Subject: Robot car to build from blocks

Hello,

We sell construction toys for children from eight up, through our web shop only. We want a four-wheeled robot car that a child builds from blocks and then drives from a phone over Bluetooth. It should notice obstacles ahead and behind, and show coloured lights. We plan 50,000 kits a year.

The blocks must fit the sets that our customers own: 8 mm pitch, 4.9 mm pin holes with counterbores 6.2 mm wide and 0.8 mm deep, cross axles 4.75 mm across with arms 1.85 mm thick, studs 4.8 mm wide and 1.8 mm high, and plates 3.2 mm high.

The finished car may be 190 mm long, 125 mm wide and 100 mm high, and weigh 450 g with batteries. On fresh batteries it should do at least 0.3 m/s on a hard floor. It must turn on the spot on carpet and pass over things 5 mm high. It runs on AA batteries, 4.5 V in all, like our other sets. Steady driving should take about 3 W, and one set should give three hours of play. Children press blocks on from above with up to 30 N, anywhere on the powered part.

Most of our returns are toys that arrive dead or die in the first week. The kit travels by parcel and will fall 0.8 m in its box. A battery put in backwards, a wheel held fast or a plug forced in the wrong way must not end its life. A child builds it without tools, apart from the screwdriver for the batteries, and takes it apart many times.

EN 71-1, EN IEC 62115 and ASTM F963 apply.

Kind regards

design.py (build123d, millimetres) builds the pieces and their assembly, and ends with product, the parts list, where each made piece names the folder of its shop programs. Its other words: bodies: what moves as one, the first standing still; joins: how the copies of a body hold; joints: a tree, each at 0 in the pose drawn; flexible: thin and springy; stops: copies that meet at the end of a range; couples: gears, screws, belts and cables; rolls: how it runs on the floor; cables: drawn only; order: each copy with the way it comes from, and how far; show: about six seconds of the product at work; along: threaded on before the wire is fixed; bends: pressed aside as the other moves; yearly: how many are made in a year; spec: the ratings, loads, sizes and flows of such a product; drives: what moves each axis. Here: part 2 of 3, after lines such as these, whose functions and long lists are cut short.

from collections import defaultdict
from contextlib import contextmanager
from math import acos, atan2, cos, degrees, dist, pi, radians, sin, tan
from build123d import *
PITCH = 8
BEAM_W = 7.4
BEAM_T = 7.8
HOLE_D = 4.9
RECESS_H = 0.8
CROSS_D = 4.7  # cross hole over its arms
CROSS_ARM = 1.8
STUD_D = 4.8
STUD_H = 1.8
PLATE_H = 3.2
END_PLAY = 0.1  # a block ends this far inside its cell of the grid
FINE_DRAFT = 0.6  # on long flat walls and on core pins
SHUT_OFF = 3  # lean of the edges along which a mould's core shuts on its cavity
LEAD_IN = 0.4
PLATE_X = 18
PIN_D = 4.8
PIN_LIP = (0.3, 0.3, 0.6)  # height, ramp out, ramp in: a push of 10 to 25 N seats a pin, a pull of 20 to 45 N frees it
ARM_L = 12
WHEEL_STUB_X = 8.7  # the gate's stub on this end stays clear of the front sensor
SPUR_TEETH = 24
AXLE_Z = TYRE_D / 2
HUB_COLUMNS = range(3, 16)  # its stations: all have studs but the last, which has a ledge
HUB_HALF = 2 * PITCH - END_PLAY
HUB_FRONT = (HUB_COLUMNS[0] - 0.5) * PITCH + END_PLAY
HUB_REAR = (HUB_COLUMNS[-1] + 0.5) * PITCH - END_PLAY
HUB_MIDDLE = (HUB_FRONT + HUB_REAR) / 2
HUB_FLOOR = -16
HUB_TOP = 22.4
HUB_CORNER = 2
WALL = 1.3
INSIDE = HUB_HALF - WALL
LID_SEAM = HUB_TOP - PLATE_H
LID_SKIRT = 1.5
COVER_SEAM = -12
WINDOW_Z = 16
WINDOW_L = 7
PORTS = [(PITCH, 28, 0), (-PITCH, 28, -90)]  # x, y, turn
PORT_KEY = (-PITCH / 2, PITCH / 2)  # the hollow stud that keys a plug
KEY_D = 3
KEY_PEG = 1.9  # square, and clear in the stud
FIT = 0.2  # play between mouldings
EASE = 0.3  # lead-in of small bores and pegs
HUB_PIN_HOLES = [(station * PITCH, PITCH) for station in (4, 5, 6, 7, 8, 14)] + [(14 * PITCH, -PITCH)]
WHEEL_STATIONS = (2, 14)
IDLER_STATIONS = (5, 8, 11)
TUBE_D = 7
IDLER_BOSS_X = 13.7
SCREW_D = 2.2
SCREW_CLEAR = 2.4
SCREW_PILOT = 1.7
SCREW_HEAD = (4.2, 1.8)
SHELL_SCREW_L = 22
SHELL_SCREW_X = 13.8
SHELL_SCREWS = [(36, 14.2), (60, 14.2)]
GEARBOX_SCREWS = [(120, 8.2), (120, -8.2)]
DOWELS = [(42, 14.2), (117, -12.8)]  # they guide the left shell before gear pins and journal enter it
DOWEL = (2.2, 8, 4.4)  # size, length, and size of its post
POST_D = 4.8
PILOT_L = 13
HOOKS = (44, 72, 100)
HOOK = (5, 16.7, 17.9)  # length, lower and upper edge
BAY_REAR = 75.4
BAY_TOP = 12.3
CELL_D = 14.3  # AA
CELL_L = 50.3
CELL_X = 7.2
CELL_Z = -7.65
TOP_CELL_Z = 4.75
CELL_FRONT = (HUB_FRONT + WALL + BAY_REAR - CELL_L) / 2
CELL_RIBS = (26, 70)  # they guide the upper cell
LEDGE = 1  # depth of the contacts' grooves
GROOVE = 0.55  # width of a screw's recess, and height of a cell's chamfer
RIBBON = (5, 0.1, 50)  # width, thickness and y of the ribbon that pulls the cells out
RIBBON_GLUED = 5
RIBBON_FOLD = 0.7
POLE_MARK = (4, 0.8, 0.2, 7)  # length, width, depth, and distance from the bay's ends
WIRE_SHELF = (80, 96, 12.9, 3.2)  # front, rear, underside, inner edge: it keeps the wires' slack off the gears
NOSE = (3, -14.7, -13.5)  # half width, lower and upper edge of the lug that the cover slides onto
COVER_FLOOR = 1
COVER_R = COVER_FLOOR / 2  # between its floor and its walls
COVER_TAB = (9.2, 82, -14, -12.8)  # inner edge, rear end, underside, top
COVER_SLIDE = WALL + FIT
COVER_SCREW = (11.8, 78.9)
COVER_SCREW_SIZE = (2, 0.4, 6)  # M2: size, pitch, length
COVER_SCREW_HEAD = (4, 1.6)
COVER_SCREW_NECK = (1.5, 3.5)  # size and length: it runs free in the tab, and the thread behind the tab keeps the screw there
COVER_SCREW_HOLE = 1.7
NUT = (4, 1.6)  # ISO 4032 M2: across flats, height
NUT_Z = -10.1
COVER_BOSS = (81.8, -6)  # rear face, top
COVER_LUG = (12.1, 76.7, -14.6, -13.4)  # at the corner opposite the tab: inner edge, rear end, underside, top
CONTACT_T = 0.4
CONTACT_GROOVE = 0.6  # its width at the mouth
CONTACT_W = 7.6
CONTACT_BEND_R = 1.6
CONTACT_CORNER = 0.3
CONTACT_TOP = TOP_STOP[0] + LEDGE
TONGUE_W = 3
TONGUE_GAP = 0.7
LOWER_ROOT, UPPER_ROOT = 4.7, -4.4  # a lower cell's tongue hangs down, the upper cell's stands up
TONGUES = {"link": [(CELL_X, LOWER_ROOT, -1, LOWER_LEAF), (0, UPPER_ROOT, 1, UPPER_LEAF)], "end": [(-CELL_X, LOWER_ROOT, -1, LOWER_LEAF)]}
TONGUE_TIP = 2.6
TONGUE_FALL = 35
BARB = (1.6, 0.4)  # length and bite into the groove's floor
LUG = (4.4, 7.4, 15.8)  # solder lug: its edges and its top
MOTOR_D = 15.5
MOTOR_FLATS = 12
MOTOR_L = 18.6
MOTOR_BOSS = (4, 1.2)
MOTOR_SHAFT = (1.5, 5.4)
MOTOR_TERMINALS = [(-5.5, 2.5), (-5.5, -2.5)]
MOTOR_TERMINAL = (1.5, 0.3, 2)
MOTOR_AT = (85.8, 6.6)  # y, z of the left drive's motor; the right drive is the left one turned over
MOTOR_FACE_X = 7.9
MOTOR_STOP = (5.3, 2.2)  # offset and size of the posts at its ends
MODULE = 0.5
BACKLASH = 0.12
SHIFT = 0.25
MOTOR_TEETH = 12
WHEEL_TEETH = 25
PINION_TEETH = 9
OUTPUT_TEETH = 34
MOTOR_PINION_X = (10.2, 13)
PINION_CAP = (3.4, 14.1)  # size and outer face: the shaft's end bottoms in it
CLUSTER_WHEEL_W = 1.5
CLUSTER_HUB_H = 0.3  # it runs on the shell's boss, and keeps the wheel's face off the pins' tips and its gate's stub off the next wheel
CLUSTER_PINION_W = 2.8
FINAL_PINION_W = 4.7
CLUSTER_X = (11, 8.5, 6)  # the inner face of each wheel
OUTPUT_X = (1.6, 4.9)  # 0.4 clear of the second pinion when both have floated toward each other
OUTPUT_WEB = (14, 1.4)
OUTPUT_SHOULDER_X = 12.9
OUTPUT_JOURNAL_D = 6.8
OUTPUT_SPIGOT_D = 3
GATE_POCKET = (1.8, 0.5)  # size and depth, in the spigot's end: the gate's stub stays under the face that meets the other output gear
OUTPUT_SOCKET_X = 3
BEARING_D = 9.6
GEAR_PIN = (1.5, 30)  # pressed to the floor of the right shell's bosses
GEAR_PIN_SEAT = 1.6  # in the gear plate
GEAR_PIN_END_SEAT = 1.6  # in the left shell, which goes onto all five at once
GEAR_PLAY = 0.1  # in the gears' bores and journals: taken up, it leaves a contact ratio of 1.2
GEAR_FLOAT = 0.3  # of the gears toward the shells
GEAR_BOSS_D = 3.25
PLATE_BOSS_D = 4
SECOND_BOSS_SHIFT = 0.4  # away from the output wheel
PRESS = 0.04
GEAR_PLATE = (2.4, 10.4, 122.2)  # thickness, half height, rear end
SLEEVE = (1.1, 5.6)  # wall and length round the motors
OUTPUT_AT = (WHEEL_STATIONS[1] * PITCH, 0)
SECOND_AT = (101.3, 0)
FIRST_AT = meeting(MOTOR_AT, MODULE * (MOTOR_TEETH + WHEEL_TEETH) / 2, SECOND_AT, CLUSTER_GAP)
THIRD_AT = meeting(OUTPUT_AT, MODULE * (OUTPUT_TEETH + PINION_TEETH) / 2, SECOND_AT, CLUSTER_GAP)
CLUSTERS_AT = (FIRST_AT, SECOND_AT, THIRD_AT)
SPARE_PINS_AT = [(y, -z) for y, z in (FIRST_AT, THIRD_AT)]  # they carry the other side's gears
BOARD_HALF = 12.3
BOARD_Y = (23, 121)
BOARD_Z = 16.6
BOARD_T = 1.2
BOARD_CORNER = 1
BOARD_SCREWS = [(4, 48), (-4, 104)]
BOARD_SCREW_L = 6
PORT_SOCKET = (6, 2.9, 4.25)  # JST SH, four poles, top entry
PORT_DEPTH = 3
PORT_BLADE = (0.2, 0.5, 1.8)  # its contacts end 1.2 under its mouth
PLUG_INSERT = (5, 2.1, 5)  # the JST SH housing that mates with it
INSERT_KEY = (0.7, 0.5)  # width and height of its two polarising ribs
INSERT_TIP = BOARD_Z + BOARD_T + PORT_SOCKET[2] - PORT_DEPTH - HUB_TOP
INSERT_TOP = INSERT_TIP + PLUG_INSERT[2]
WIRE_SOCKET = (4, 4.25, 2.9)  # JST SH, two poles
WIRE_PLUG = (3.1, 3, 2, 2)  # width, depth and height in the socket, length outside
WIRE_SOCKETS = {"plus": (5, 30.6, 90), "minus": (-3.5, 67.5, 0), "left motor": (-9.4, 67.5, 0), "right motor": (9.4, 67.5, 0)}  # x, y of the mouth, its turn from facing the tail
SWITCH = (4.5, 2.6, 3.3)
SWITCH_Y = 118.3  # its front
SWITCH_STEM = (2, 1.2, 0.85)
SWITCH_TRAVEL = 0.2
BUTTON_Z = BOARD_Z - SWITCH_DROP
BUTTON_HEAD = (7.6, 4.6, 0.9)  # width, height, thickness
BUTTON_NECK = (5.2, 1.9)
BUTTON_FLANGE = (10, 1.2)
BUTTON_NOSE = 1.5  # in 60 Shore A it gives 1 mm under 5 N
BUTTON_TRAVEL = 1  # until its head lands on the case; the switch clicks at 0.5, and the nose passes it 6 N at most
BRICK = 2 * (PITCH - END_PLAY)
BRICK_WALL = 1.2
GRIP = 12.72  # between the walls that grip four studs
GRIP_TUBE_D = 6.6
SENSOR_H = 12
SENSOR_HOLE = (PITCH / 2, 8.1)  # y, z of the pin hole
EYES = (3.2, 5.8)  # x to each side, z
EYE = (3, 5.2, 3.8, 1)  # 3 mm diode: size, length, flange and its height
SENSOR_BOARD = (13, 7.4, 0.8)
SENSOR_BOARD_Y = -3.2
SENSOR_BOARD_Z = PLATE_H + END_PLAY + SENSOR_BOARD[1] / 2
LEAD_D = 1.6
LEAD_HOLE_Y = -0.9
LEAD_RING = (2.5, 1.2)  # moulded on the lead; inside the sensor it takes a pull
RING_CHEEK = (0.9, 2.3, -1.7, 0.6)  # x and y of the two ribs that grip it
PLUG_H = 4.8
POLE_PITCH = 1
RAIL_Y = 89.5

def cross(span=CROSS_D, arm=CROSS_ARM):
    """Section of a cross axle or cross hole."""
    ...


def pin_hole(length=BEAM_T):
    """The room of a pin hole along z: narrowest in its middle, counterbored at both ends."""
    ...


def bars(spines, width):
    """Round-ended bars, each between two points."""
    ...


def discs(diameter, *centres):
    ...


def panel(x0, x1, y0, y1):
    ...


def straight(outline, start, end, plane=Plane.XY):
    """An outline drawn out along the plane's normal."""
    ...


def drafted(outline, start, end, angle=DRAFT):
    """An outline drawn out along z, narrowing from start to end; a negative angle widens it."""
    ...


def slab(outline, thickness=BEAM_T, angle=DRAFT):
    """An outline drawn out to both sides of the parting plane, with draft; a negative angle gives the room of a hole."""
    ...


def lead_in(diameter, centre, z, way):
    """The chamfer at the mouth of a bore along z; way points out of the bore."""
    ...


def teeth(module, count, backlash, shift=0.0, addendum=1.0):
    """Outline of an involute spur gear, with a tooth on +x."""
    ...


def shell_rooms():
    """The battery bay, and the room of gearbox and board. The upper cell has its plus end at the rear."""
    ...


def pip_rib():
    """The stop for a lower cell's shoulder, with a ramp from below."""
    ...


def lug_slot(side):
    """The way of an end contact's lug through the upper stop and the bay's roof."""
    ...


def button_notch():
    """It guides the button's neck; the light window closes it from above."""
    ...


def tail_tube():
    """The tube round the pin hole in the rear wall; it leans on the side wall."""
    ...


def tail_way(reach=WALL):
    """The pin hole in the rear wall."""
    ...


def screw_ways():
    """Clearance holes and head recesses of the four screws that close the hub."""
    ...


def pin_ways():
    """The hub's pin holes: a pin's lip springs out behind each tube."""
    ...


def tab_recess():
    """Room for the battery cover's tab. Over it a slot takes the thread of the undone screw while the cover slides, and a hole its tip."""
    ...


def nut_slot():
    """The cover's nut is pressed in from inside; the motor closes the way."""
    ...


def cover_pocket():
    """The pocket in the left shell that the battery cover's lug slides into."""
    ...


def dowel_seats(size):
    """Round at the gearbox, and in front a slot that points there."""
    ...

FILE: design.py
def shell(side):
    """Half of the hub's case, drawn toward +z. The left half has the dowels and takes the screws' heads; the right one takes their threads and holds the gear pins."""
    def turned(at):
        return at[0], side * at[1]

    seam = LID_SEAM + INSIDE * tan(radians(FINE_DRAFT))
    pins = [turned(at) for at in (*CLUSTERS_AT, *SPARE_PINS_AT)]
    pin_bosses = [x + CLUSTER_WHEEL_W + CLUSTER_HUB_H + GEAR_FLOAT for x in (*CLUSTER_X, CLUSTER_X[0], CLUSTER_X[0])]
    idlers = [(station * PITCH, 0) for station in IDLER_STATIONS]
    with BuildSketch() as outline:
        Polygon((HUB_FRONT, COVER_SEAM), (BAY_REAR, COVER_SEAM), (BAY_REAR, HUB_FLOOR), (HUB_REAR, HUB_FLOOR), (HUB_REAR, WINDOW_Z), (HUB_REAR - WINDOW_L, WINDOW_Z),
                (HUB_REAR - WINDOW_L, seam), (HUB_FRONT + WINDOW_L, seam), (HUB_FRONT + WINDOW_L, WINDOW_Z), (HUB_FRONT, WINDOW_Z), align=None)
    with BuildSketch() as gearbox_posts:
        add(discs(POST_D, *GEARBOX_SCREWS))
        for x, y in GEARBOX_SCREWS:
            add(panel(x, HUB_REAR - WALL / 2, y - WALL / 2, y + WALL / 2))
    with BuildPart() as half:
        add(drafted(outline.sketch, 0, HUB_HALF, FINE_DRAFT))
        edges = half.edges().group_by(Axis.Z)[-1].sort_by(Axis.X)
        fillet([edges[0], edges[-1]], HUB_CORNER)
        back = HUB_FRONT + WALL + FIT  # the front ledge runs on into the battery cover, and carries the nose that it slides onto
        add(drafted(panel(back, back + 2 * WALL, NOSE[1], COVER_SEAM + LEDGE / 2), 0, INSIDE - LEDGE, FINE_DRAFT))
        add(straight(panel(HUB_FRONT + FIT, back + WALL, *NOSE[1:]), 0, NOSE[0]))
        add(shell_rooms(), mode=Mode.SUBTRACT)
        add(drafted(discs(TUBE_D, *HUB_PIN_HOLES), INSIDE, HUB_HALF - BEAM_T + RECESS_H))
        for x in CELL_RIBS:
            add(drafted(panel(x - WALL / 2, x + WALL / 2, LEDGE, BAY_TOP + LEDGE / 2), INSIDE, CELL_D / 2 + FIT + END_PLAY))
        add(pip_rib())
        add(drafted(panel(*WIRE_SHELF[:3], WIRE_SHELF[2] + WALL - FIT), INSIDE, WIRE_SHELF[3], FINE_DRAFT))
        add(drafted(discs(TUBE_D, *idlers), INSIDE, IDLER_BOSS_X))
        add(drafted(discs(BEARING_D, OUTPUT_AT), INSIDE, OUTPUT_SHOULDER_X + GEAR_FLOAT))
        add(tail_tube())
        lip = HUB_REAR - BEAM_T + RECESS_H + END_PLAY  # the tail pin's lip springs out behind its tube
        add(drafted(panel(lip - LEDGE - END_PLAY, lip, -PITCH / 2, PITCH / 2), PITCH, INSIDE, FINE_DRAFT), mode=Mode.SUBTRACT)
        for at, tip in zip(pins, pin_bosses):
            add(drafted(discs(GEAR_BOSS_D, at), INSIDE, tip, FINE_DRAFT))
        add(drafted(discs(MOTOR_STOP[1], (MOTOR_AT[0] + MOTOR_STOP[0], -side * MOTOR_AT[1])), INSIDE, MOTOR_L - MOTOR_FACE_X + END_PLAY))
        add(drafted(discs(POST_D, *SHELL_SCREWS), INSIDE, 0))
        add(drafted(gearbox_posts.sketch, INSIDE, GEAR_PLATE[0] / 2))
        add(drafted(discs(DOWEL[2], *DOWELS) if side > 0 else dowel_seats(DOWEL[2]), INSIDE, 0, FINE_DRAFT))
        if side > 0:
            add(drafted(discs(DOWEL[0], *DOWELS), 0, -DOWEL[1], FINE_DRAFT))
            chamfer(half.edges().group_by(Axis.Z)[0], EASE)
            add(drafted(bars([(DOWELS[1], GEARBOX_SCREWS[1])], DOWEL[0]), INSIDE, SHELL_SCREW_X - WALL + END_PLAY))
            add(drafted(discs(MOTOR_STOP[1], (MOTOR_AT[0] - MOTOR_STOP[0], MOTOR_AT[1])), INSIDE, MOTOR_FACE_X + END_PLAY))
            add(drafted(discs(POST_D + 2 * LEDGE, *SHELL_SCREWS, *GEARBOX_SCREWS), INSIDE, SHELL_SCREW_X - WALL + END_PLAY))
            inner, rear, _, top = COVER_LUG
            add(drafted(panel(BAY_REAR + WALL / 2, rear + WALL, HUB_FLOOR + WALL / 2, top + WALL), INSIDE, inner - FIT - LEDGE))
            add([screw_ways(), cover_pocket()], mode=Mode.SUBTRACT)
            add(straight(discs(GEAR_PIN_END_SEAT, *pins), CLUSTER_X[2], GEAR_PIN[1] / 2 + END_PLAY), mode=Mode.SUBTRACT)
        else:
            with BuildSketch(mode=Mode.PRIVATE) as boss:  # for the cover's nut; it also stops the motor
                add(panel(BAY_REAR + WALL / 2, COVER_TAB[1] + FIT + WALL, HUB_FLOOR + WALL / 2, COVER_TAB[3] + WALL))
                add(panel(BAY_REAR + WALL / 2, COVER_BOSS[0], COVER_TAB[3], COVER_BOSS[1]))
            add(drafted(boss.sketch, INSIDE, MOTOR_FACE_X + END_PLAY))
            add([tab_recess(), nut_slot()], mode=Mode.SUBTRACT)
            add(drafted(discs(SCREW_PILOT + FIT, *SHELL_SCREWS, *GEARBOX_SCREWS), 0, PILOT_L), mode=Mode.SUBTRACT)
            add(drafted(dowel_seats(DOWEL[0] + END_PLAY), 0, DOWEL[1] + LEDGE, FINE_DRAFT), mode=Mode.SUBTRACT)
            add(drafted(dowel_seats(DOWEL[0] + END_PLAY + 2 * EASE), 0, EASE + END_PLAY, 45), mode=Mode.SUBTRACT)
            add(straight(discs(GEAR_PIN[0] - PRESS / 2, *pins), CLUSTER_X[2], GEAR_PIN[1] / 2), mode=Mode.SUBTRACT)
        add([lead_in(GEAR_PIN[0], at, tip, -1) for at, tip in zip(pins, pin_bosses)], mode=Mode.SUBTRACT)
        add(straight(discs(HOLE_D, *idlers), 0, HUB_HALF), mode=Mode.SUBTRACT)
        add(straight(discs(OUTPUT_JOURNAL_D + GEAR_PLAY, OUTPUT_AT), 0, HUB_HALF), mode=Mode.SUBTRACT)
        for x in HOOKS:
            add(straight(panel(x - (HOOK[0] + FIT) / 2, x + (HOOK[0] + FIT) / 2, HOOK[1] - FIT, HOOK[2] + END_PLAY), INSIDE, HUB_HALF), mode=Mode.SUBTRACT)
        add([pin_ways(), tail_way(), lug_slot(side), button_notch()], mode=Mode.SUBTRACT)
        if side < 0:
            mirror(about=Plane.XY, mode=Mode.REPLACE)
    return half.part


def make_left_shell():
    return shell(1)


def make_right_shell():
    return shell(-1)


def can(grow=0.0):
    """Section of the motor's can."""
    with BuildSketch() as section:
        Circle(MOTOR_D / 2 + grow)
        Rectangle(2 * MOTOR_D, MOTOR_FLATS + 2 * grow, mode=Mode.INTERSECT)
    return section.sketch


def make_gear_plate():
    """The gearbox's middle wall: both motors are pressed into it; it steadies the five gear pins and the inner ends of the output gears."""
    thickness, half, rear = GEAR_PLATE
    motors = [MOTOR_AT, (MOTOR_AT[0], -MOTOR_AT[1])]
    pins = [*CLUSTERS_AT, *SPARE_PINS_AT]
    with BuildSketch() as sleeves:
        with Locations(*motors):
            add(can(SLEEVE[0]))
    with BuildPart() as plate:
        add(straight(panel(MOTOR_AT[0], rear, -half, half), -thickness / 2, thickness / 2))
        add(slab(sleeves.sketch, SLEEVE[1]))
        for side in (1, -1):
            add([lead_in(GEAR_PIN_SEAT, at, side * thickness / 2, side) for at in pins], mode=Mode.SUBTRACT)
            with Locations(*motors):
                add(drafted(can(EASE), side * SLEEVE[1] / 2, side * (SLEEVE[1] / 2 - LEAD_IN), 45), mode=Mode.SUBTRACT)
            for (x, y), face, shift in zip(CLUSTERS_AT, CLUSTER_X, (0, SECOND_BOSS_SHIFT)):
                add(drafted(discs(PLATE_BOSS_D, (x - shift, side * y)), 0, side * (face - CLUSTER_PINION_W - END_PLAY), FINE_DRAFT))
        with Locations(*motors):
            add(straight(can(-PRESS / 2), -MOTOR_L, MOTOR_L), mode=Mode.SUBTRACT)
        add(slab(discs(GEAR_PIN_SEAT, *pins), MOTOR_L, -FINE_DRAFT), mode=Mode.SUBTRACT)
        add(straight(discs(OUTPUT_SPIGOT_D + GEAR_PLAY, OUTPUT_AT), -thickness, thickness), mode=Mode.SUBTRACT)
        add(straight(discs(SCREW_CLEAR, *GEARBOX_SCREWS), -thickness, thickness), mode=Mode.SUBTRACT)
    return plate.part


# ---------------------------------------------------------------- gearbox wheels and motor: axis along z


def fine_teeth(count, shift):
    return teeth(MODULE, count, BACKLASH, shift)


def make_motor_pinion():
    """It is pressed on until the shaft bottoms in its cap."""
    inner, outer = MOTOR_PINION_X
    with BuildPart() as pinion:
        extrude(fine_teeth(MOTOR_TEETH, SHIFT), outer - inner)
        add(straight(discs(PINION_CAP[0]), outer - inner, PINION_CAP[1] - inner))
        add(straight(discs(MOTOR_SHAFT[0] - PRESS), 0, MOTOR_FACE_X + MOTOR_SHAFT[1] - inner), mode=Mode.SUBTRACT)
        add(lead_in(MOTOR_SHAFT[0], (0, 0), 0, -1), mode=Mode.SUBTRACT)
    return pinion.part


def cluster(pinion_width):
    """A wheel with its hub above z = 0 and its pinion below."""
    bore, top = GEAR_PIN[0] + GEAR_PLAY, CLUSTER_WHEEL_W + CLUSTER_HUB_H
    with BuildPart() as gear:
        extrude(fine_teeth(WHEEL_TEETH, -SHIFT), CLUSTER_WHEEL_W)
        add(drafted(discs(GEAR_BOSS_D), CLUSTER_WHEEL_W, top))
        extrude(fine_teeth(PINION_TEETH, SHIFT), -pinion_width)
        Hole(bore / 2)
        add([lead_in(bore, (0, 0), top, 1), lead_in(bore, (0, 0), -pinion_width, -1)], mode=Mode.SUBTRACT)
    return gear.part


def make_cluster_gear():
    return cluster(CLUSTER_PINION_W)


def make_final_cluster_gear():
    return cluster(FINAL_PINION_W)


def make_output_gear():
    """Last wheel of the gearbox, with a cross socket for the wheel axle; z counts from the car's middle."""
    inner, outer = OUTPUT_X
    taper = 2 * (WHEEL_STUB_X + LEDGE - OUTPUT_SOCKET_X) * tan(radians(FINE_DRAFT))
    with BuildPart() as gear:
        add(straight(fine_teeth(OUTPUT_TEETH, -SHIFT), inner, outer))
        add(straight(discs(OUTPUT_WEB[0]), inner + OUTPUT_WEB[1], outer), mode=Mode.SUBTRACT)
        add(drafted(discs(BEAM_W + FIT), GEAR_PLATE[0] / 2 + END_PLAY, OUTPUT_SHOULDER_X, FINE_DRAFT))
        add(straight(discs(OUTPUT_JOURNAL_D), OUTPUT_SHOULDER_X, HUB_HALF - END_PLAY))
        add(straight(discs(OUTPUT_SPIGOT_D), END_PLAY, inner))
        levels = gear.edges().group_by(Axis.Z)
        chamfer(levels[0] + levels[-1], EASE)
        add(drafted(discs(GATE_POCKET[0]), END_PLAY, END_PLAY + GATE_POCKET[1]), mode=Mode.SUBTRACT)
        add(drafted(cross(CROSS_D - taper, CROSS_ARM - taper), OUTPUT_SOCKET_X, HUB_HALF, -FINE_DRAFT), mode=Mode.SUBTRACT)
    return gear.part


def make_motor():
    boss, height = MOTOR_BOSS
    with BuildPart() as motor:
        extrude(can(), -MOTOR_L)
        add(straight(discs(boss), -MOTOR_L - height, height))
        add(straight(discs(MOTOR_SHAFT[0] + PRESS), -MOTOR_L, height), mode=Mode.SUBTRACT)
        with BuildSketch(Plane.XY.offset(-MOTOR_L)):
            with Locations(*MOTOR_TERMINALS):
                Rectangle(*MOTOR_TERMINAL[:2])
        extrude(amount=-MOTOR_TERMINAL[2])
    return motor.part


def make_motor_shaft():
    with BuildPart() as rotor:
        add(straight(discs(MOTOR_SHAFT[0]), END_PLAY - MOTOR_L, MOTOR_SHAFT[1]))
        chamfer(rotor.edges().sort_by(Axis.Z)[-1], FIT)
    return rotor.part


def make_gear_pin():
    with BuildPart() as dowel:
        add(straight(discs(GEAR_PIN[0]), 0, GEAR_PIN[1]))
        chamfer(dowel.edges().filter_by(GeomType.CIRCLE), GEAR_PIN[0] / 10)
    return dowel.part


# ---------------------------------------------------------------- lid, cover, windows and button, as they lie on the hub


def hub_plan(inset=0.0):
    with BuildSketch() as plan:
        with Locations((0, HUB_MIDDLE)):
            RectangleRounded(2 * (HUB_HALF - inset), HUB_REAR - HUB_FRONT - 2 * inset, max(HUB_CORNER - inset, LEAD_IN))
    return plan.sketch


def studs(centres, z):
    with BuildPart() as part:
        with BuildSketch(Plane.XZ):
            Polygon((0, 0), (STUD_D / 2, 0), (STUD_D / 2, STUD_H - FIT), (STUD_D / 2 - FIT, STUD_H), (0, STUD_H), align=None)
        revolve(axis=Axis.Z)
    return [Pos(x, y, z) * part.part for x, y in centres]


def port_places(z):
    return [Location((x, y, z), turn) for x, y, turn in PORTS]


def make_lid():
    """Studded top with two ports, and a ledge that keeps blocks off the tail; the main board hangs under it, and its six hooks lie in windows of the shells."""
    ceiling, board_top = HUB_TOP - WALL, BOARD_Z + BOARD_T
    length, low, high = HOOK
    leg = INSIDE - END_PLAY
    with BuildPart() as lid:
        add(drafted(hub_plan(), LID_SEAM, HUB_TOP))
        add(straight(hub_plan(LID_SKIRT), LID_SEAM, ceiling), mode=Mode.SUBTRACT)
        add(studs([((k - 1.5) * PITCH, station * PITCH) for k in range(4) for station in HUB_COLUMNS[:-1]], HUB_TOP))
        front, rear, top = (HUB_COLUMNS[-1] - 0.5) * PITCH + END_PLAY, HUB_REAR - WALL, HUB_TOP + STUD_H
        add(drafted(panel(-INSIDE, INSIDE, front, rear), HUB_TOP, top))
        add(drafted(panel(WALL - INSIDE, INSIDE - WALL, front + WALL, rear - WALL), LID_SEAM, top - WALL), mode=Mode.SUBTRACT)
        add(drafted(discs(POST_D, *BOARD_SCREWS), ceiling, board_top))
        add(straight(discs(SCREW_PILOT, *BOARD_SCREWS), board_top, BOARD_Z + BOARD_SCREW_L + GROOVE + END_PLAY), mode=Mode.SUBTRACT)
        for side in (1, -1):
            for y in HOOKS:
                add(drafted(panel(*sorted((side * (leg - WALL), side * leg)), y - length / 2, y + length / 2), ceiling, low))
                add(straight(panel(*sorted((side * (leg - WALL / 2), side * (HUB_HALF - FIT))), y - length / 2 + END_PLAY, y + length / 2 - END_PLAY), low, high))
        with Locations(*port_places(HUB_TOP)):
            Box(PORT_SOCKET[0] + 2 * FIT, PORT_SOCKET[1] + 2 * FIT, 2 * LID_SKIRT, mode=Mode.SUBTRACT)
            with Locations((*PORT_KEY, STUD_H / 2)):
                Cylinder(KEY_D / 2, STUD_H, mode=Mode.SUBTRACT)
    return lid.part


def make_light_window():
    """Clear band round one end of the hub, under the lid; two corner posts stand behind the lid's skirt."""
    end = HUB_FRONT + WINDOW_L - END_PLAY
    with BuildSketch() as band:
        add(hub_plan())
        add(hub_plan(LID_SKIRT + LEDGE + END_PLAY), mode=Mode.SUBTRACT)
        add(panel(-HUB_HALF + WINDOW_L - WALL, HUB_HALF - WINDOW_L + WALL, HUB_FRONT + WALL, end), mode=Mode.SUBTRACT)
        add(panel(-2 * HUB_HALF, 2 * HUB_HALF, 0, end), mode=Mode.INTERSECT)
    with BuildSketch() as posts:
        add(band.sketch)
        add(hub_plan(LID_SKIRT + END_PLAY / 4), mode=Mode.INTERSECT)
    with BuildPart() as window:
        add(drafted(band.sketch, LID_SEAM, WINDOW_Z))
        add(straight(posts.sketch, LID_SEAM, LID_SEAM + WALL))
    return window.part


def cover_tray():
    """The room inside the battery cover. Its sides lean as a shut-off must, for the core runs on past the open end."""
    with BuildPart() as room:
        add(drafted(hub_plan(WALL), HUB_FLOOR + COVER_FLOOR, COVER_SEAM, -SHUT_OFF))
        fillet(room.edges().group_by(Axis.Z)[0], COVER_R)
    return room.part


def nose_slot():
    """The slot in the battery cover's front wall that slides onto the shells' nose."""
    return straight(panel(-NOSE[0] - FIT, NOSE[0] + FIT, 0, HUB_FRONT + WALL + FIT), NOSE[1] - END_PLAY, NOSE[2] + END_PLAY / 2)


def make_battery_cover():
    """A tray that slides onto the shells' nose in front and into a pocket behind; a captive screw through its tab locks it. Its floor shows which way the cells go."""
    rear, floor = BAY_REAR - END_PLAY, HUB_FLOOR + COVER_FLOOR
    inner, end, under, top = COVER_TAB
    with BuildSketch() as plan:
        add(hub_plan())
        add(panel(-2 * HUB_HALF, 2 * HUB_HALF, 0, rear), mode=Mode.INTERSECT)
    length, width, depth, inset = POLE_MARK
    front, back = HUB_FRONT + WALL + inset, BAY_REAR - inset
    with BuildSketch() as marks:
        with Locations(*[(x, y) for x in (-CELL_X, 0, CELL_X) for y in (front, back)]):
            Rectangle(length, width)
        with Locations((-CELL_X, front), (0, back), (CELL_X, front)):
            Rectangle(width, length)
    with BuildPart() as cover:
        add(drafted(plan.sketch, COVER_SEAM, HUB_FLOOR))
        add(cover_tray(), mode=Mode.SUBTRACT)
        add(straight(panel(FIT - INSIDE, -inner, rear - WALL, rear + WALL), HUB_FLOOR, floor))
        add(straight(panel(FIT - INSIDE, -inner, rear - END_PLAY, rear + WALL), floor, under))
        add(straight(panel(FIT - INSIDE, -inner, rear - END_PLAY, end), under, top))
        add(straight(panel(COVER_LUG[0], HUB_HALF - RECESS_H, rear - 2 * WALL, rear), floor, COVER_LUG[3]))
        add(straight(panel(COVER_LUG[0], HUB_HALF - RECESS_H, rear, COVER_LUG[1]), *COVER_LUG[2:]))
        add(straight(marks.sketch, floor - depth, floor), mode=Mode.SUBTRACT)
        add(straight(discs(COVER_SCREW_HOLE, (-COVER_SCREW[0], COVER_SCREW[1])), under, top), mode=Mode.SUBTRACT)
        add(nose_slot(), mode=Mode.SUBTRACT)
    return cover.part


def stem(grow=0.0):
    """Section of the switch's stem, seen along the car."""
    width, height, z = SWITCH_STEM[0] + grow, SWITCH_STEM[1] + grow, BUTTON_Z
    return panel(-width / 2, width / 2, z - height / 2, z + height / 2)


def along_car(outline, start, end):
    """An outline in x and z, drawn out between two values of y."""
    return straight(outline, -start, -end, Plane.XZ)


def make_button():
    """Power button: its neck slides in the case's wall between flange and head, and its soft nose presses the switch."""
    (width, thickness), wall, head = BUTTON_FLANGE, HUB_REAR - WALL - END_PLAY, HUB_REAR + BUTTON_TRAVEL
    with BuildSketch() as plan:
        add(panel(-BUTTON_NECK[0] / 2, BUTTON_NECK[0] / 2, wall, head))
        add(panel(-width / 2, width / 2, wall - thickness, wall))
        add(panel(-BUTTON_NOSE / 2, BUTTON_NOSE / 2, SWITCH_Y + SWITCH_STEM[2], wall))
    with BuildPart() as button:
        add(straight(plan.sketch, BUTTON_Z - BUTTON_NECK[1] / 2, BUTTON_Z + BUTTON_NECK[1] / 2))
        with BuildSketch(Plane.XZ.offset(-head)):
            with Locations((0, BUTTON_Z)):
                SlotOverall(*BUTTON_HEAD[:2])
        extrude(amount=-BUTTON_HEAD[2])
        chamfer(button.edges().group_by(Axis.Y)[-1], EASE)
    return button.part


def make_switch():
    width, depth, height = SWITCH
    with BuildPart() as switch:
        add(along_car(panel(-width / 2, width / 2, BOARD_Z - height, BOARD_Z), SWITCH_Y - depth, SWITCH_Y))
        add(along_car(stem(END_PLAY), SWITCH_Y - depth / 2 - SWITCH_TRAVEL, SWITCH_Y), mode=Mode.SUBTRACT)
    return switch.part


def make_switch_stem():
    return along_car(stem(), SWITCH_Y - SWITCH[1] / 2, SWITCH_Y + SWITCH_STEM[2])


# ---------------------------------------------------------------- battery contacts: flat in x and y, the tongues rise toward +z


def tongue(x, root, way, sizes):
    """A leaf that rises from its root, crests on the cell, and falls again as a lead-in."""
    length, rise, fall, middle = sizes[0], radians(sizes[1]), radians(TONGUE_FALL), CONTACT_T / 2
    start, crest = root - way * TONGUE_GAP, (root + way * length * cos(rise), middle + length * sin(rise))
    with BuildLine(Plane.YZ.offset(x)) as path:
        FilletPolyline((start, middle), (root, middle), crest, (crest[0] + way * TONGUE_TIP * cos(fall), crest[1] - TONGUE_TIP * sin(fall)), radius=CONTACT_BEND_R + middle)
    with BuildPart() as leaf:
        with BuildSketch(Plane.XZ.offset(-start)):
            with Locations((x, middle)):
                Rectangle(TONGUE_W, CONTACT_T)
        sweep(path=path.wire())
    return leaf.part


def tongue_room(x, root, way, sizes):
    """Left, right, lower and upper edge of the gap round a tongue."""
    half = TONGUE_W / 2 + TONGUE_GAP
    return x - half, x + half, *sorted((root - way * TONGUE_GAP, root + way * (sizes[0] + TONGUE_TIP + TONGUE_GAP)))


def contact_outline(kind):
    """A contact's flat outline, less its tongues: a barbed frame for the lower cell, and a foot for the upper one or a solder lug."""
    lower = TONGUES[kind][0]
    x, out = lower[0], lower[0] / CELL_X
    low, high = COVER_SEAM + LEDGE + END_PLAY - PRESS / 2, CONTACT_TOP - END_PLAY + PRESS / 2
    with BuildSketch() as outline:
        add(panel(x - CONTACT_W / 2, x + CONTACT_W / 2, low, high))
        if kind == "link":
            add(panel(TONGUE_W / 2 + TONGUE_GAP, x, low, high))
            add(panel(-TONGUE_W / 2, x, low, UPPER_ROOT - TONGUE_GAP))
        else:
            add(panel(-LUG[1], -LUG[0], high - LEDGE, LUG[2]))
        add(panel(*tongue_room(*lower)), mode=Mode.SUBTRACT)
        fillet([corner for corner in outline.vertices() if abs(corner.X) > TONGUE_W / 2 + LEDGE], CONTACT_CORNER)
        for edge, way in ((low, -1), (high, 1)):
            heel = x + out * LEDGE
            corners = [(heel, edge), (heel + out * BARB[0], edge), (heel + out * CONTACT_CORNER, edge + way * BARB[1]), (heel, edge + way * BARB[1])]
            Polygon(*corners[::round(out * way)], align=None)
    return outline.sketch


def contact(kind):
    with BuildPart() as strip:
        extrude(contact_outline(kind), CONTACT_T)
        add([tongue(*place) for place in TONGUES[kind]])
    return strip.part


def make_link_contact():
    return contact("link")


def make_end_contact():
    return contact("end")


def make_cell():
    """AA cell (IEC LR6), its plus end up."""
    r, pip, shoulder = CELL_D / 2, 2.55, CELL_L - 1.2
    with BuildPart() as cell:
        with BuildSketch(Plane.XZ):
            Polygon((0, 0), (r - LEAD_IN, 0), (r, GROOVE), (r, shoulder - GROOVE), (r - LEAD_IN, shoulder), (pip, shoulder), (pip, CELL_L), (0, CELL_L), align=None)
        revolve(axis=Axis.Z)
    return cell.part


def make_pull_ribbon():
    """Glued to the right wall, it runs over the upper cell and round the left one; its end lies under the cover."""
    width, thickness, y = RIBBON
    r, wall = CELL_D / 2 + thickness, thickness / 2 - INSIDE
    slope, bend = degrees(atan2(TOP_CELL_Z - CELL_Z, CELL_X)), TOP_CELL_Z - 2 * RIBBON_FOLD
    with BuildLine(Plane.XZ.offset(-y)) as path:
        glued = Line((wall, bend - RIBBON_GLUED), (wall, bend))
        fold = JernArc(glued @ 1, glued % 1, RIBBON_FOLD, -90)
        run = PolarLine(fold @ 1, -wall - r - 2 * RIBBON_FOLD, 0)
        fold = JernArc(run @ 1, run % 1, RIBBON_FOLD, 90)
        over = JernArc(fold @ 1, fold % 1, r, -90 - slope)
        run = PolarLine(over @ 1, dist((0, TOP_CELL_Z), (CELL_X, CELL_Z)), -slope)
        JernArc(run @ 1, run % 1, r, slope - 180)
    with BuildPart() as ribbon:
        with BuildSketch(Plane.XY.offset(bend - RIBBON_GLUED)):
            with Locations((wall, y)):
                Rectangle(thickness, width)
        sweep(path=path.wire())
    return ribbon.part

# ---------------------------------------------------------------- boards, connectors and screws


def make_main_board():
    with BuildPart() as board:
        with BuildSketch():
            with Locations((0, sum(BOARD_Y) / 2)):
                RectangleRounded(2 * BOARD_HALF, BOARD_Y[1] - BOARD_Y[0], BOARD_CORNER)
            add(discs(SCREW_CLEAR, *BOARD_SCREWS), mode=Mode.SUBTRACT)
        extrude(amount=BOARD_T)
    return board.part


def blades(grow=0.0):
    with BuildSketch() as contacts:
        with GridLocations(POLE_PITCH, 0, 4, 1):
            Rectangle(PORT_BLADE[0] + grow, PORT_BLADE[1] + grow)
    return contacts.sketch


def insert_section(grow=0.0):
    """Section of a plug's insert: the two ribs on one face let it in one way round only."""
    (width, depth, _), (rib, height) = PLUG_INSERT, INSERT_KEY
    with BuildSketch() as section:
        Rectangle(width + grow, depth + grow)
        with Locations((0, (depth + grow) / 2)):
            Rectangle(width - 2 * rib - grow, 2 * height, mode=Mode.SUBTRACT)
    return section.sketch


def make_port_socket():
    """Its contacts stand sunk in a keyed shroud."""
    floor = PORT_SOCKET[2] - PORT_DEPTH
    with BuildPart() as socket:
        with BuildSketch():
            Rectangle(*PORT_SOCKET[:2])
        extrude(amount=PORT_SOCKET[2])
        add(straight(insert_section(END_PLAY), floor, PORT_SOCKET[2]), mode=Mode.SUBTRACT)
        add(straight(blades(), floor, floor + PORT_BLADE[2]))
    return socket.part


def make_plug_insert():
    """A blunt housing with its crimped contacts inside."""
    with BuildPart() as insert:
        add(straight(insert_section(), INSERT_TIP, INSERT_TOP))
        chamfer(insert.edges().group_by(Axis.Z)[0], FIT)
        add(straight(blades(-PRESS), INSERT_TIP, INSERT_TIP + PORT_DEPTH), mode=Mode.SUBTRACT)
    return insert.part


def plug_nose():
    """What a wire plug puts into its socket; the mouth is at y = 0, and the board's underside at z = 0."""
    width, depth, height, _ = WIRE_PLUG
    return straight(panel(-width / 2, width / 2, -depth, 0), (-WIRE_SOCKET[2] - height) / 2, (-WIRE_SOCKET[2] + height) / 2)


def make_wire_socket():
    width, depth, height = WIRE_SOCKET
    with BuildPart() as socket:
        add(straight(panel(-width / 2, width / 2, -depth, 0), -height, 0))
        add(plug_nose(), mode=Mode.SUBTRACT)
    return socket.part


def make_wire_plug():
    width, _, height = WIRE_SOCKET
    with BuildPart() as plug:
        add(plug_nose())
        add(straight(panel(-width / 2, width / 2, 0, WIRE_PLUG[3]), END_PLAY - height, -END_PLAY))
    return plug.part


def tapping_screw(length):
    """Pan-head screw for plastics, with a cross recess."""
    r, (head, height), point = SCREW_D / 2, SCREW_HEAD, 0.8 * SCREW_D
    with BuildPart() as screw:
        with BuildSketch(Plane.XZ):
            Polygon((0, -length), (FIT, -length), (r, point - length), (r, 0), (head / 2, 0), (head / 2, 0.6 * height), (head / 3, height), (0, height), align=None)
        revolve(axis=Axis.Z)
        add(straight(cross(SCREW_D, GROOVE), height / 2, height), mode=Mode.SUBTRACT)
    return screw.part


def make_shell_screw():
    return tapping_screw(SHELL_SCREW_L)


def make_board_screw():
    return tapping_screw(BOARD_SCREW_L)


def make_cover_screw():
    """Captive pan-head screw: driven once through the cover's tab, it stays there."""
    (size, pitch, length), (head, height), (neck, free) = COVER_SCREW_SIZE, COVER_SCREW_HEAD, COVER_SCREW_NECK
    with BuildPart() as screw:
        with BuildSketch(Plane.XZ):
            Polygon((0, -length), (neck / 2, -length), (size / 2, pitch / 2 - length), (size / 2, -free), (neck / 2, -free), (neck / 2, 0),
                    (head / 2, 0), (head / 2, 0.6 * height), (head / 3, height), (0, height), align=None)
        revolve(axis=Axis.Z)
        add(straight(cross(size, GROOVE), height / 2, height), mode=Mode.SUBTRACT)
    return screw.part


def make_cover_nut():
    with BuildPart() as nut:
        with BuildSketch():
            RegularPolygon(NUT[0] / 2, 6, major_radius=False)
        extrude(amount=NUT[1])
        Hole(COVER_SCREW_SIZE[0] / 2)
    return nut.part


# ---------------------------------------------------------------- infrared sensor and plug: they stand on z = 0, the eyes look toward -y


def square(size):
    return panel(-size / 2, size / 2, -size / 2, size / 2)


def four_studs(z):
    return studs([(x * PITCH / 2, y * PITCH / 2) for x in (1, -1) for y in (1, -1)], z)


def grip_plate(height):
    """A 2 by 2 plate whose walls and tube grip four studs."""
    with BuildPart() as plate:
        add(drafted(square(BRICK), 0, height))
        with BuildSketch():
            add(square(GRIP))
            Circle(GRIP_TUBE_D / 2, mode=Mode.SUBTRACT)
        extrude(amount=STUD_H + FIT, mode=Mode.SUBTRACT)
    return plate.part


def make_sensor_base():
    lip = BRICK / 2 - BRICK_WALL - END_PLAY / 2
    with BuildPart() as base:
        add(grip_plate(PLATE_H))
        add(straight(discs(GRIP_TUBE_D - 2 * LEDGE), 0, STUD_H + FIT), mode=Mode.SUBTRACT)
        with BuildSketch(Plane.XY.offset(PLATE_H)):
            add(panel(-lip, lip, LEAD_HOLE_Y, lip))
            add(panel(LEDGE - lip, lip - LEDGE, LEAD_HOLE_Y, lip - LEDGE), mode=Mode.SUBTRACT)
        extrude(amount=LEDGE)
    return base.part


def sensor_room():
    return drafted(square(BRICK - 2 * BRICK_WALL), PLATE_H, SENSOR_H - BRICK_WALL)


def eye_notches():
    x, z = EYES
    return along_car(bars([((side * x, 0), (side * x, z)) for side in (1, -1)], EYE[0] + END_PLAY), -BRICK / 2 - WALL, SENSOR_BOARD_Y - WALL)


def lip_room():
    """The gap in the sensor's pin hole where the pins' lips spring out."""
    gap, reach = RECESS_H + END_PLAY, PIN_D / 2 + PIN_LIP[0] + END_PLAY
    return straight(panel(-gap, gap, LEAD_IN, SENSOR_HOLE[0] + reach), PLATE_H, SENSOR_HOLE[1] + reach)


def make_sensor_shell():
    y, z = SENSOR_HOLE
    wall, ceiling = BRICK / 2 - BRICK_WALL / 2, SENSOR_H - BRICK_WALL / 2
    slot = (SENSOR_BOARD_Y - END_PLAY / 2, SENSOR_BOARD_Y + SENSOR_BOARD[2] + END_PLAY / 2)
    with BuildPart() as brick:
        add(drafted(square(BRICK), PLATE_H, SENSOR_H))
        add(sensor_room(), mode=Mode.SUBTRACT)
        with BuildSketch(Plane.YZ):
            add(discs(TUBE_D, SENSOR_HOLE))
            add(panel(y - TUBE_D / 2, wall, z, ceiling))
        extrude(amount=wall, both=True)
        for side in (1, -1):  # ribs that hold the board
            for start in (slot[0] - LEDGE, slot[1]):
                add(drafted(panel(*sorted((side * (EYES[0] + EYE[2] / 2 + LEAD_IN), side * wall)), start, start + LEDGE), ceiling, PLATE_H + LEAD_IN))
        add(drafted(panel(-BRICK_WALL / 2, BRICK_WALL / 2, -wall, slot[0]), ceiling, PLATE_H + END_PLAY, FINE_DRAFT))  # it shades the receiver from the emitter
        with BuildSketch(Plane.XY.offset(SENSOR_H - BRICK_WALL)):
            add(panel(*RING_CHEEK))
            mirror(about=Plane.YZ)
            add(discs(LEAD_RING[0] - 2 * PRESS, (0, LEAD_HOLE_Y)), mode=Mode.SUBTRACT)
        extrude(amount=-LEAD_RING[1])
        add(four_studs(SENSOR_H))
        with Locations((0, y, z)):
            add(pin_hole(BRICK), rotation=(0, 90, 0), mode=Mode.SUBTRACT)
        add([lip_room(), eye_notches()], mode=Mode.SUBTRACT)
        add(straight(discs(LEAD_D + FIT, (0, LEAD_HOLE_Y)), PLATE_H, SENSOR_H), mode=Mode.SUBTRACT)
    return brick.part


def make_sensor_board():
    with BuildPart() as board:
        with BuildSketch():
            Rectangle(*SENSOR_BOARD[:2])
        extrude(amount=SENSOR_BOARD[2])
    return board.part


def make_lead_ring():
    with BuildPart() as ring:
        extrude(discs(LEAD_RING[0]), -LEAD_RING[1])
        Hole(LEAD_D / 2)
    return ring.part


def make_eye():
    """A 3 mm diode or phototransistor, its flange on z = 0."""
    size, length, flange, height = EYE
    with BuildPart() as eye:
        add(straight(discs(size), 0, length))
        fillet(eye.edges().sort_by(Axis.Z)[-1], size / 2 - END_PLAY)
        add(straight(discs(flange), 0, height))
    return eye.part


def make_plug():
    """It grips the four studs of a port, with a peg in the hollow one. The keyed insert and the lead are potted in its pocket."""
    with BuildPart() as plug:
        add(grip_plate(PLUG_H))
        with Locations(PORT_KEY):
            add(straight(square(KEY_PEG), LEAD_IN, PLUG_H))
        add(four_studs(PLUG_H))
        add(straight(insert_section(END_PLAY), 0, INSERT_TOP), mode=Mode.SUBTRACT)
        with BuildSketch():  # the insert parts the tube into two cheeks
            Rectangle(GRIP_TUBE_D + FIT, PLUG_INSERT[1] + END_PLAY)
            Rectangle(PLUG_INSERT[0], GRIP_TUBE_D, mode=Mode.SUBTRACT)
        extrude(amount=STUD_H + FIT, mode=Mode.SUBTRACT)
        with BuildSketch(Plane.XY.offset(INSERT_TOP)):
            Rectangle(4 * POLE_PITCH, POLE_PITCH)
        extrude(amount=PLUG_H - BRICK_WALL - INSERT_TOP, mode=Mode.SUBTRACT)
        add(straight(discs(LEAD_D + FIT), 0, PLUG_H), mode=Mode.SUBTRACT)
    return plug.part


# ---------------------------------------------------------------- building steps

LEFT, REAR, UP = Vector(1, 0, 0), Vector(0, 1, 0), Vector(0, 0, 1)
SIDES = {1: "left", -1: "right"}
CLEAR = 150  # a block comes from this far away
SNAPS = ("Pin", "Long pin", "Short pin", "Tan pin", "Eye pin")
LONG_PINS = ("Long pin", "Bush pin")
HUB = Pos(0, 0, AXLE_Z)
ACROSS = HUB * Plane.YZ.location

PLACES, BODIES, JOINS, ORDER = defaultdict(list), {"frame": []}, [], []
open_steps = [ORDER]


def grid(lane, station, level, x=REAR, z=LEFT):
    """A place on the 8 mm grid: lanes from the middle to the left, stations from the nose, levels from the axles."""
    return HUB * Plane(Vector(lane, station, level) * PITCH, x_dir=x, z_dir=z).location


def copy(piece, place, body="frame"):
    PLACES[piece].append(place)
    name = f"{piece}-{len(PLACES[piece])}"
    BODIES.setdefault(body, []).append(name)
    return name


def step(names, way):
    move = {"path": way} if isinstance(way, list) else {"from": way, "travel": CLEAR}
    open_steps[-1].append({"put": names, **(move if open_steps[-1] else {})})


def place_of(name):
    piece, number = name.rsplit("-", 1)
    return PLACES[piece][int(number) - 1]


def hold(first, second):
    """A pin's ends snap into their holes; axles and studs are pressed."""
    for pin, block in ((first, second), (second, first)):
        if pin.startswith(LONG_PINS) and 0 < (place_of(pin).inverse() * place_of(block)).position.X < 1.5 * PITCH - END_PLAY:
            return "press"  # short of its lip, a long pin holds by two sprung ribs
    return "snap" if first.startswith(SNAPS) or second.startswith(SNAPS) else "press"


def join(name, mates, how=None):
    JOINS.extend([name, mate, how or hold(name, mate)] for mate in mates)


def put(piece, place, way=UP, *mates, how=None, body="frame"):
    """Adds a copy that comes from that way and holds on to its mates."""
    name = copy(piece, place, body)
    step([name], way)
    join(name, mates, how)
    return name


def put_pin(piece, lane, station, level, points, way, *mates, how=None):
    return put(piece, grid(lane, station, level, points, UP), way, *mates, how=how)


@contextmanager
def group(name, way=UP):
    """What is put inside is built aside, and then comes from that way as one."""
    open_steps.append([])
    yield
    steps = open_steps.pop()
    open_steps[-1].append({"group": name, "steps": steps})
    step(["@" + name], way)


def drive_place(side, x, at, turn):
    """A place on one side's drive: the right one is the left one turned over."""
    return HUB * Rot(0, 90 - 90 * side, 0) * Plane.YZ.location * Location((*at, x), turn)


def meshed(turn, at, count, mate_at, mate_count):
    """The turn of a gear that meshes with one which stands at that turn."""
    line = degrees(atan2(mate_at[1] - at[1], mate_at[0] - at[0]))
    return line + 180 + (180 - (turn - line) * count) / mate_count


def build_gearbox(shell):
    """Stacked in the right shell, which lies on its side: the pins, the right gears, the plate with both motors, the left gears. Gives each side's train, from the output back."""
    third = meshed(0, OUTPUT_AT, OUTPUT_TEETH, THIRD_AT, PINION_TEETH)
    second = meshed(third, THIRD_AT, WHEEL_TEETH, SECOND_AT, PINION_TEETH)
    first = meshed(second, SECOND_AT, WHEEL_TEETH, FIRST_AT, PINION_TEETH)
    train = [("Output gear", "rear wheel", 0, OUTPUT_AT, 0), ("Final cluster gear", "third gear", CLUSTER_X[2], THIRD_AT, third),
             ("Cluster gear", "second gear", CLUSTER_X[1], SECOND_AT, second), ("Cluster gear", "first gear", CLUSTER_X[0], FIRST_AT, first)]
    gears, pinions = {side: [copy(piece, drive_place(side, *place), f"{hand} {shaft}") for piece, shaft, *place in train] for side, hand in SIDES.items()}, {}
    for at in (*CLUSTERS_AT, *SPARE_PINS_AT):
        put("Gear pin", ACROSS * Pos(*at, -GEAR_PIN[1] / 2), LEFT, shell)
    for gear in reversed(gears[-1]):
        step([gear], LEFT)
    with group("motors", LEFT):
        plate = put("Gear plate", ACROSS)
        for side, hand in SIDES.items():
            out, face = LEFT * side, drive_place(side, MOTOR_FACE_X, MOTOR_AT, 0)
            motor, rotor = copy("Motor", face), copy("Motor shaft", face, f"{hand} motor")
            step([motor, rotor], out)
            join(motor, [plate])
            pinions[side] = put("Motor pinion", drive_place(side, MOTOR_PINION_X[0], MOTOR_AT, meshed(first, FIRST_AT, WHEEL_TEETH, MOTOR_AT, MOTOR_TEETH)), out, rotor, body=f"{hand} motor")
    for gear in gears[1]:
        step([gear], LEFT)
    return {side: [*gears[side], pinions[side]] for side in SIDES}


def mouth(socket):
    x, y, turn = WIRE_SOCKETS[socket]
    return HUB * Location((x, y, BOARD_Z), turn)


def build_lid():
    """The wires' plugs go in last, with the lid held beside the open shells."""
    lid = put("Lid", HUB)
    for turn in (0, 180):
        put("Light window", HUB * Pos(0, HUB_MIDDLE) * Rot(0, 0, turn) * Pos(0, -HUB_MIDDLE), -UP)
    with group("board", -UP):
        board = put("Main board", HUB * Pos(0, 0, BOARD_Z))
        sockets = [put("Port socket", HUB * place, UP, board, how="solder") for place in port_places(BOARD_Z + BOARD_T)]
        wire_sockets = {name: put("Wire socket", mouth(name), -UP, board, how="solder") for name in WIRE_SOCKETS}
        switch = copy("Switch", HUB)
        step([switch, copy("Switch stem", HUB, "switch")], -UP)
        join(switch, [board], "solder")
    for x, y in BOARD_SCREWS:
        put("Board screw", HUB * Pos(x, y, BOARD_Z) * Rot(180, 0, 0), -UP)
    for name, socket in wire_sockets.items():
        put("Wire plug", mouth(name), [Plane(mouth(name)).y_dir * PITCH, -UP * CLEAR], socket)
    return lid, sockets


def build_shell(side):
    """A shell with the two contacts that are pressed into its grooves; the end contact comes with its wires soldered on."""
    half = put("Left shell" if side > 0 else "Right shell", ACROSS)
    wall = (BAY_REAR - HUB_FRONT - WALL) / 2
    for piece, way in (("End contact", side), ("Link contact", -side)):
        y = BAY_REAR - wall - way * (wall - (CONTACT_GROOVE - CONTACT_T) / 2)
        put(piece, HUB * Plane((0, y, 0), x_dir=-LEFT * way, z_dir=REAR * way).location, -LEFT * side, half)
    return half


def build_hub():
    halves, lock = {-1: build_shell(-1)}, HUB * Pos(-COVER_SCREW[0], COVER_SCREW[1])
    put("Cover nut", lock * Pos(0, 0, NUT_Z), LEFT, halves[-1])
    put("Pull ribbon", HUB, LEFT, halves[-1], how="glue")
    trains = build_gearbox(halves[-1])
    with group("lid", LEFT):
        lid, sockets = build_lid()
    put("Button", HUB, LEFT, body="button")
    with group("left shell", LEFT):
        halves[1] = build_shell(1)
    for at in (*SHELL_SCREWS, *GEARBOX_SCREWS):
        put("Shell screw", ACROSS * Pos(*at, SHELL_SCREW_X), LEFT)
    put("Cell", HUB * Pos(0, CELL_FRONT, TOP_CELL_Z) * Rot(-90, 0, 0), -UP)
    for side in SIDES:
        put("Cell", HUB * Pos(side * CELL_X, CELL_FRONT + CELL_L, CELL_Z) * Rot(90, 0, 0), -UP)
    put("Battery cover", HUB, [-REAR * COVER_SLIDE, -UP * CLEAR])
    put("Cover screw", lock * Pos(0, 0, COVER_TAB[2]) * Rot(180, 0, 0), -UP)
    return halves, trains, lid, sockets


def build_sensor(place):
    """An emitter and a receiver on a small board, shut in a brick."""
    brick = put("Sensor shell", place)
    put("Lead ring", place * Pos(0, LEAD_HOLE_Y, SENSOR_H - BRICK_WALL), -UP, brick)
    upright = place * Pos(0, SENSOR_BOARD_Y, 0) * Rot(90, 0, 0)
    with group(f"board of {brick}", -UP):
        board = put("Sensor board", upright * Pos(0, SENSOR_BOARD_Z, -SENSOR_BOARD[2]))
        for piece, side in (("Emitter", -1), ("Receiver", 1)):
            put(piece, upright * Pos(side * EYES[0], EYES[1]), Plane(upright).z_dir, board, how="solder")
    return brick, put("Sensor base", place, -UP, brick, how="weld")


def build_nose():
    """Bonnet, lamps and bumper, stacked from the middle outward. Gives each side's T beam, bonnet beam and the two pins that stand out."""
    tees, cheeks, arms, bumper_axles = {}, {}, {}, {}
    lamp_axle = put_pin("Axle 7", 0, 0, 4, LEFT, UP)
    grille = [put("Thin beam", grid(side / 4, 0, 2, UP), LEFT * side, lamp_axle) for side in SIDES]
    low_axle = put_pin("Axle 5", 0, 0, 2, LEFT, LEFT, *grille)
    for side in SIDES:
        tees[side] = put("T beam", grid(side, 0, 3), LEFT * side)
        arms[side] = put("Thin beam", grid(1.75 * side, -2, 2), LEFT * side, low_axle)
    middle = put("Straight connector", grid(0, -2, 2, LEFT, REAR), -REAR)
    for side in SIDES:
        bumper_axles[side] = put_pin("Axle 3", 2 * side, -2, 2, LEFT, LEFT * side, arms[side], middle)
    with group("bonnet", LEFT):
        stripes = [put("Beam 5", grid(lane, 0, 5), -LEFT) for lane in (0, -1)]
        right_pins = [put_pin("Long pin", -1.5, 3, 5, LEFT, -LEFT, *stripes), put_pin("Pin", -1.5, 4, 5, LEFT, -LEFT, stripes[1])]
        long_pin = put_pin("Long pin", 0.5, 1, 5, LEFT, LEFT, stripes[0])
        stripe = put("Beam 5", grid(1, 0, 5), LEFT, long_pin)
        cheeks[1] = put("Bonnet beam", grid(2, 0, 5), LEFT, long_pin, put_pin("Pin", 1.5, 4, 5, LEFT, LEFT, stripe))
    cheeks[-1] = put("Bonnet beam", grid(-2, 0, 5), -LEFT, *right_pins)
    link = put("Thin link", grid(2.25, -2, 2, UP), LEFT, bumper_axles[1])
    top_axle = put_pin("Axle 5", 0, -2, 3, LEFT, -LEFT, link)
    holders = [(put("Cross block", grid(1.5 * side, -2, 3, LEFT, -REAR), -LEFT, top_axle), 1.5 * side, -2, 4) for side in SIDES]
    put("Thin link", grid(-2.25, -2, 2, UP), -LEFT, bumper_axles[-1], top_axle)
    for side in SIDES:
        put("Bumper end", grid(4 * side, -2, 2, -LEFT * side, -UP * side), LEFT * side, bumper_axles[side])
        holders.append((put("Cross block", grid(3 * side, 0, 4, LEFT, -REAR), LEFT * side, lamp_axle), 3 * side, 0, 5))
    for holder in holders:
        put_lamp(*holder)
    return {side: (tees[side], cheeks[side], [put_pin("Long pin", 1.5 * side, station, 3, LEFT * side, LEFT * side, tees[side]) for station in (1, 2)]) for side in SIDES}


def put_lamp(holder, lane, station, level):
    put_pin("Lamp", lane, station - 0.5, level, REAR, -REAR, holder, how="snap")


def wheel_turn(station):
    """Every second gear of a row stands half a tooth on."""
    return 180 / SPUR_TEETH * ((station - WHEEL_STATIONS[0]) // 3 % 2)


ROW = dict(zip((WHEEL_STATIONS[0], *IDLER_STATIONS, WHEEL_STATIONS[1]), ("front wheel", "front idler", "middle idler", "rear idler", "rear wheel")))


def on_axle(side, station, x):
    return drive_place(side, x, (station * PITCH, 0), wheel_turn(station))


def build_flank(side, half, output):
    """Axles and pins go into the hub, and the side plate over them."""
    out, axles = LEFT * side, {}
    pieces = ("Wheel axle", "Idler axle", "Middle axle", "Idler axle", "Wheel axle")
    for (station, name), piece in zip(ROW.items(), pieces):
        mates = [output] if station == WHEEL_STATIONS[1] else []
        axles[station] = put(piece, on_axle(side, station, 0) * Rot(0, -90, 0), out, *mates, body=f"{SIDES[side]} {name}")
    pins = [put_pin("Short pin", 2 * side, station, 1, -out, out, half) for station in (4, 8, 14)]
    return put("Side plate", grid(side * PLATE_X / PITCH, WHEEL_STATIONS[::side][0], 0, REAR * side, out), out, *pins), axles


def build_waist(side, plate, tee, cheek, nose_pins):
    """The white sills, and the long beam over them. Gives the cowl beam, the long beam and the rear sill."""
    out = LEFT * side
    with group(f"{SIDES[side]} stay", out):
        stay = put("Thin beam", grid(2.25 * side, 1, 2, UP))
        stay_pin = put_pin("Grey axle pin", 2.5 * side, 1, 4, out, out, stay)
    join(stay, nose_pins[:1])
    join(plate, nose_pins[1:])
    front_pins = [*nose_pins, put_pin("Long pin", 2.5 * side, 0, 3, -out, out, tee, cheek), put_pin("Tan pin", 2.5 * side, 4, 3, out, out, plate)]
    put("Beam 7", grid(3 * side, 0, 3), out, *front_pins)
    rear_pins = [put_pin("Tan pin", 2.5 * side, station, 3, out, out, plate) for station in (11, 14)]
    sill = put("Beam 7", grid(3 * side, 9, 3), out, *rear_pins)
    with group(f"{SIDES[side]} waist", out):
        long_beam = put("Beam 15", grid(3 * side, 1, 4))
        pins = [put_pin("Pin", 2.5 * side, station, 4, out, -out, long_beam) for station in (6, 8)]
        cowl = put("Cowl beam", grid(2 * side, 6, 4), -out, *pins)
    join(stay_pin, [long_beam], "snap")
    return cowl, long_beam, sill


def build_roof_side(side):
    """A roof beam with its rail and all that reaches inward from it."""
    out = LEFT * side
    roof = put("Roof beam", grid(3 * side, 8, 7))
    pins = [put_pin("Pin", 2.5 * side, 9, 7, out, -out, roof), put_pin("Long pin", 2.5 * side, 13, 7, -out, -out, roof)]
    with group(f"{SIDES[side]} rail", -out):
        rail = put_pin("Axle 7", 2 * side, RAIL_Y / PITCH, 8, REAR, UP)
        for station, way, mate in zip((9, 13), (-REAR, REAR), pins):
            join(put("Cross block", grid(2 * side, station, 8, REAR, -LEFT), way, rail), [mate])
    peg = put_pin("Axle 2", 2.5 * side, 8, 7, out, -out, roof)
    brow = put("Beam 2", grid(2 * side, 8, 7, -REAR), -out, peg)
    red_pin = put_pin("Bush pin", 1.5 * side, 7, 7, out, -out, brow)
    tail_axle = put_pin("Axle 3", 2 * side, 16, 5, out, -out, roof)
    post = put("Beam 2", grid(2 * side, 16, 5, -UP), -out, tail_axle)
    return {"beam": roof, "long pin": pins[1], "red pin": red_pin, "tail axle": tail_axle, "post": post}


def build_cross_beam(station, level, way):
    """A beam across the car, with two eye pins on the side given."""
    cross_beam = put("Beam 5", grid(-2, station, level, LEFT, REAR))
    return {side: put("Eye pin", grid(side, station + way, level, -REAR * way), REAR * way, cross_beam) for side in SIDES}


def build_roof():
    sides = {1: build_roof_side(1)}
    lamp_axle = put_pin("Axle 3", 0, 7, 7, LEFT, -LEFT, sides[1]["red pin"])
    bar = put("Lamp bar", grid(0, 7, 7, LEFT, -REAR), -LEFT, lamp_axle)
    with group("roof bow", -LEFT):
        eyes = build_cross_beam(14, 7, -1)
    tail = put("Straight connector", grid(0, 16, 5, LEFT, REAR), -LEFT, sides[1]["tail axle"])
    with group("right roof side", -LEFT):
        sides[-1] = build_roof_side(-1)
    join(lamp_axle, [sides[-1]["red pin"]])
    join(tail, [sides[-1]["tail axle"]])
    for side in SIDES:
        join(eyes[side], [sides[side]["long pin"]])
    for lane in (-1, 0, 1):
        put_lamp(bar, lane, 7, 8)
    return sides


def build_trim(side, cowl_pin, long_beam, sill, roof):
    """Pillar, door and wings: they lock the roof and the waist from outside."""
    out, hand = LEFT * side, SIDES[side]
    slope = Vector(0, -4, -3).normalized()
    with group(f"{hand} pillar", out):
        top = grid(3 * side, 7, 7, slope)
        pillar = put("Pillar", top)
        peg = put("Axle 2", top * Pos(ARM_L, 0), slope, pillar)
        join(put("Cross block", top * Pos(2 * PITCH, 0), slope, peg), [cowl_pin])
    join(pillar, [roof["red pin"]], "snap")
    pins = {station: put_pin("Pin", 3.5 * side, station, 4, out, out, long_beam) for station in (2, 3, 11, 15)}
    front_wing, rear_wing = ("Right-hand wing", "Left-hand wing")[::side]
    put(front_wing, grid(4 * side, 2, 4, REAR, UP), out, pins[2], pins[3])
    hinge = put_pin("Axle pin", 3.5 * side, 9, 4, -out, out, long_beam, how="snap")
    put("Beam 2", grid(4 * side, 9, 4, -UP), out, hinge, put_pin("Pin", 3.5 * side, 9, 3, out, out, sill))
    tail_pin = put_pin("Long pin", 3.5 * side, 16, 4, -out, out, roof["beam"], roof["post"])
    with group(f"{hand} rear wing", out):
        wing = put(rear_wing, grid(4 * side, 16, 4, -REAR, UP), out, pins[15], tail_pin)
        peg = put_pin("Axle 2", 4 * side, 12.5, 4, REAR, -REAR, wing)
        put("Elbow", grid(4 * side, 11, 4, REAR, -LEFT), -REAR, peg, pins[11])
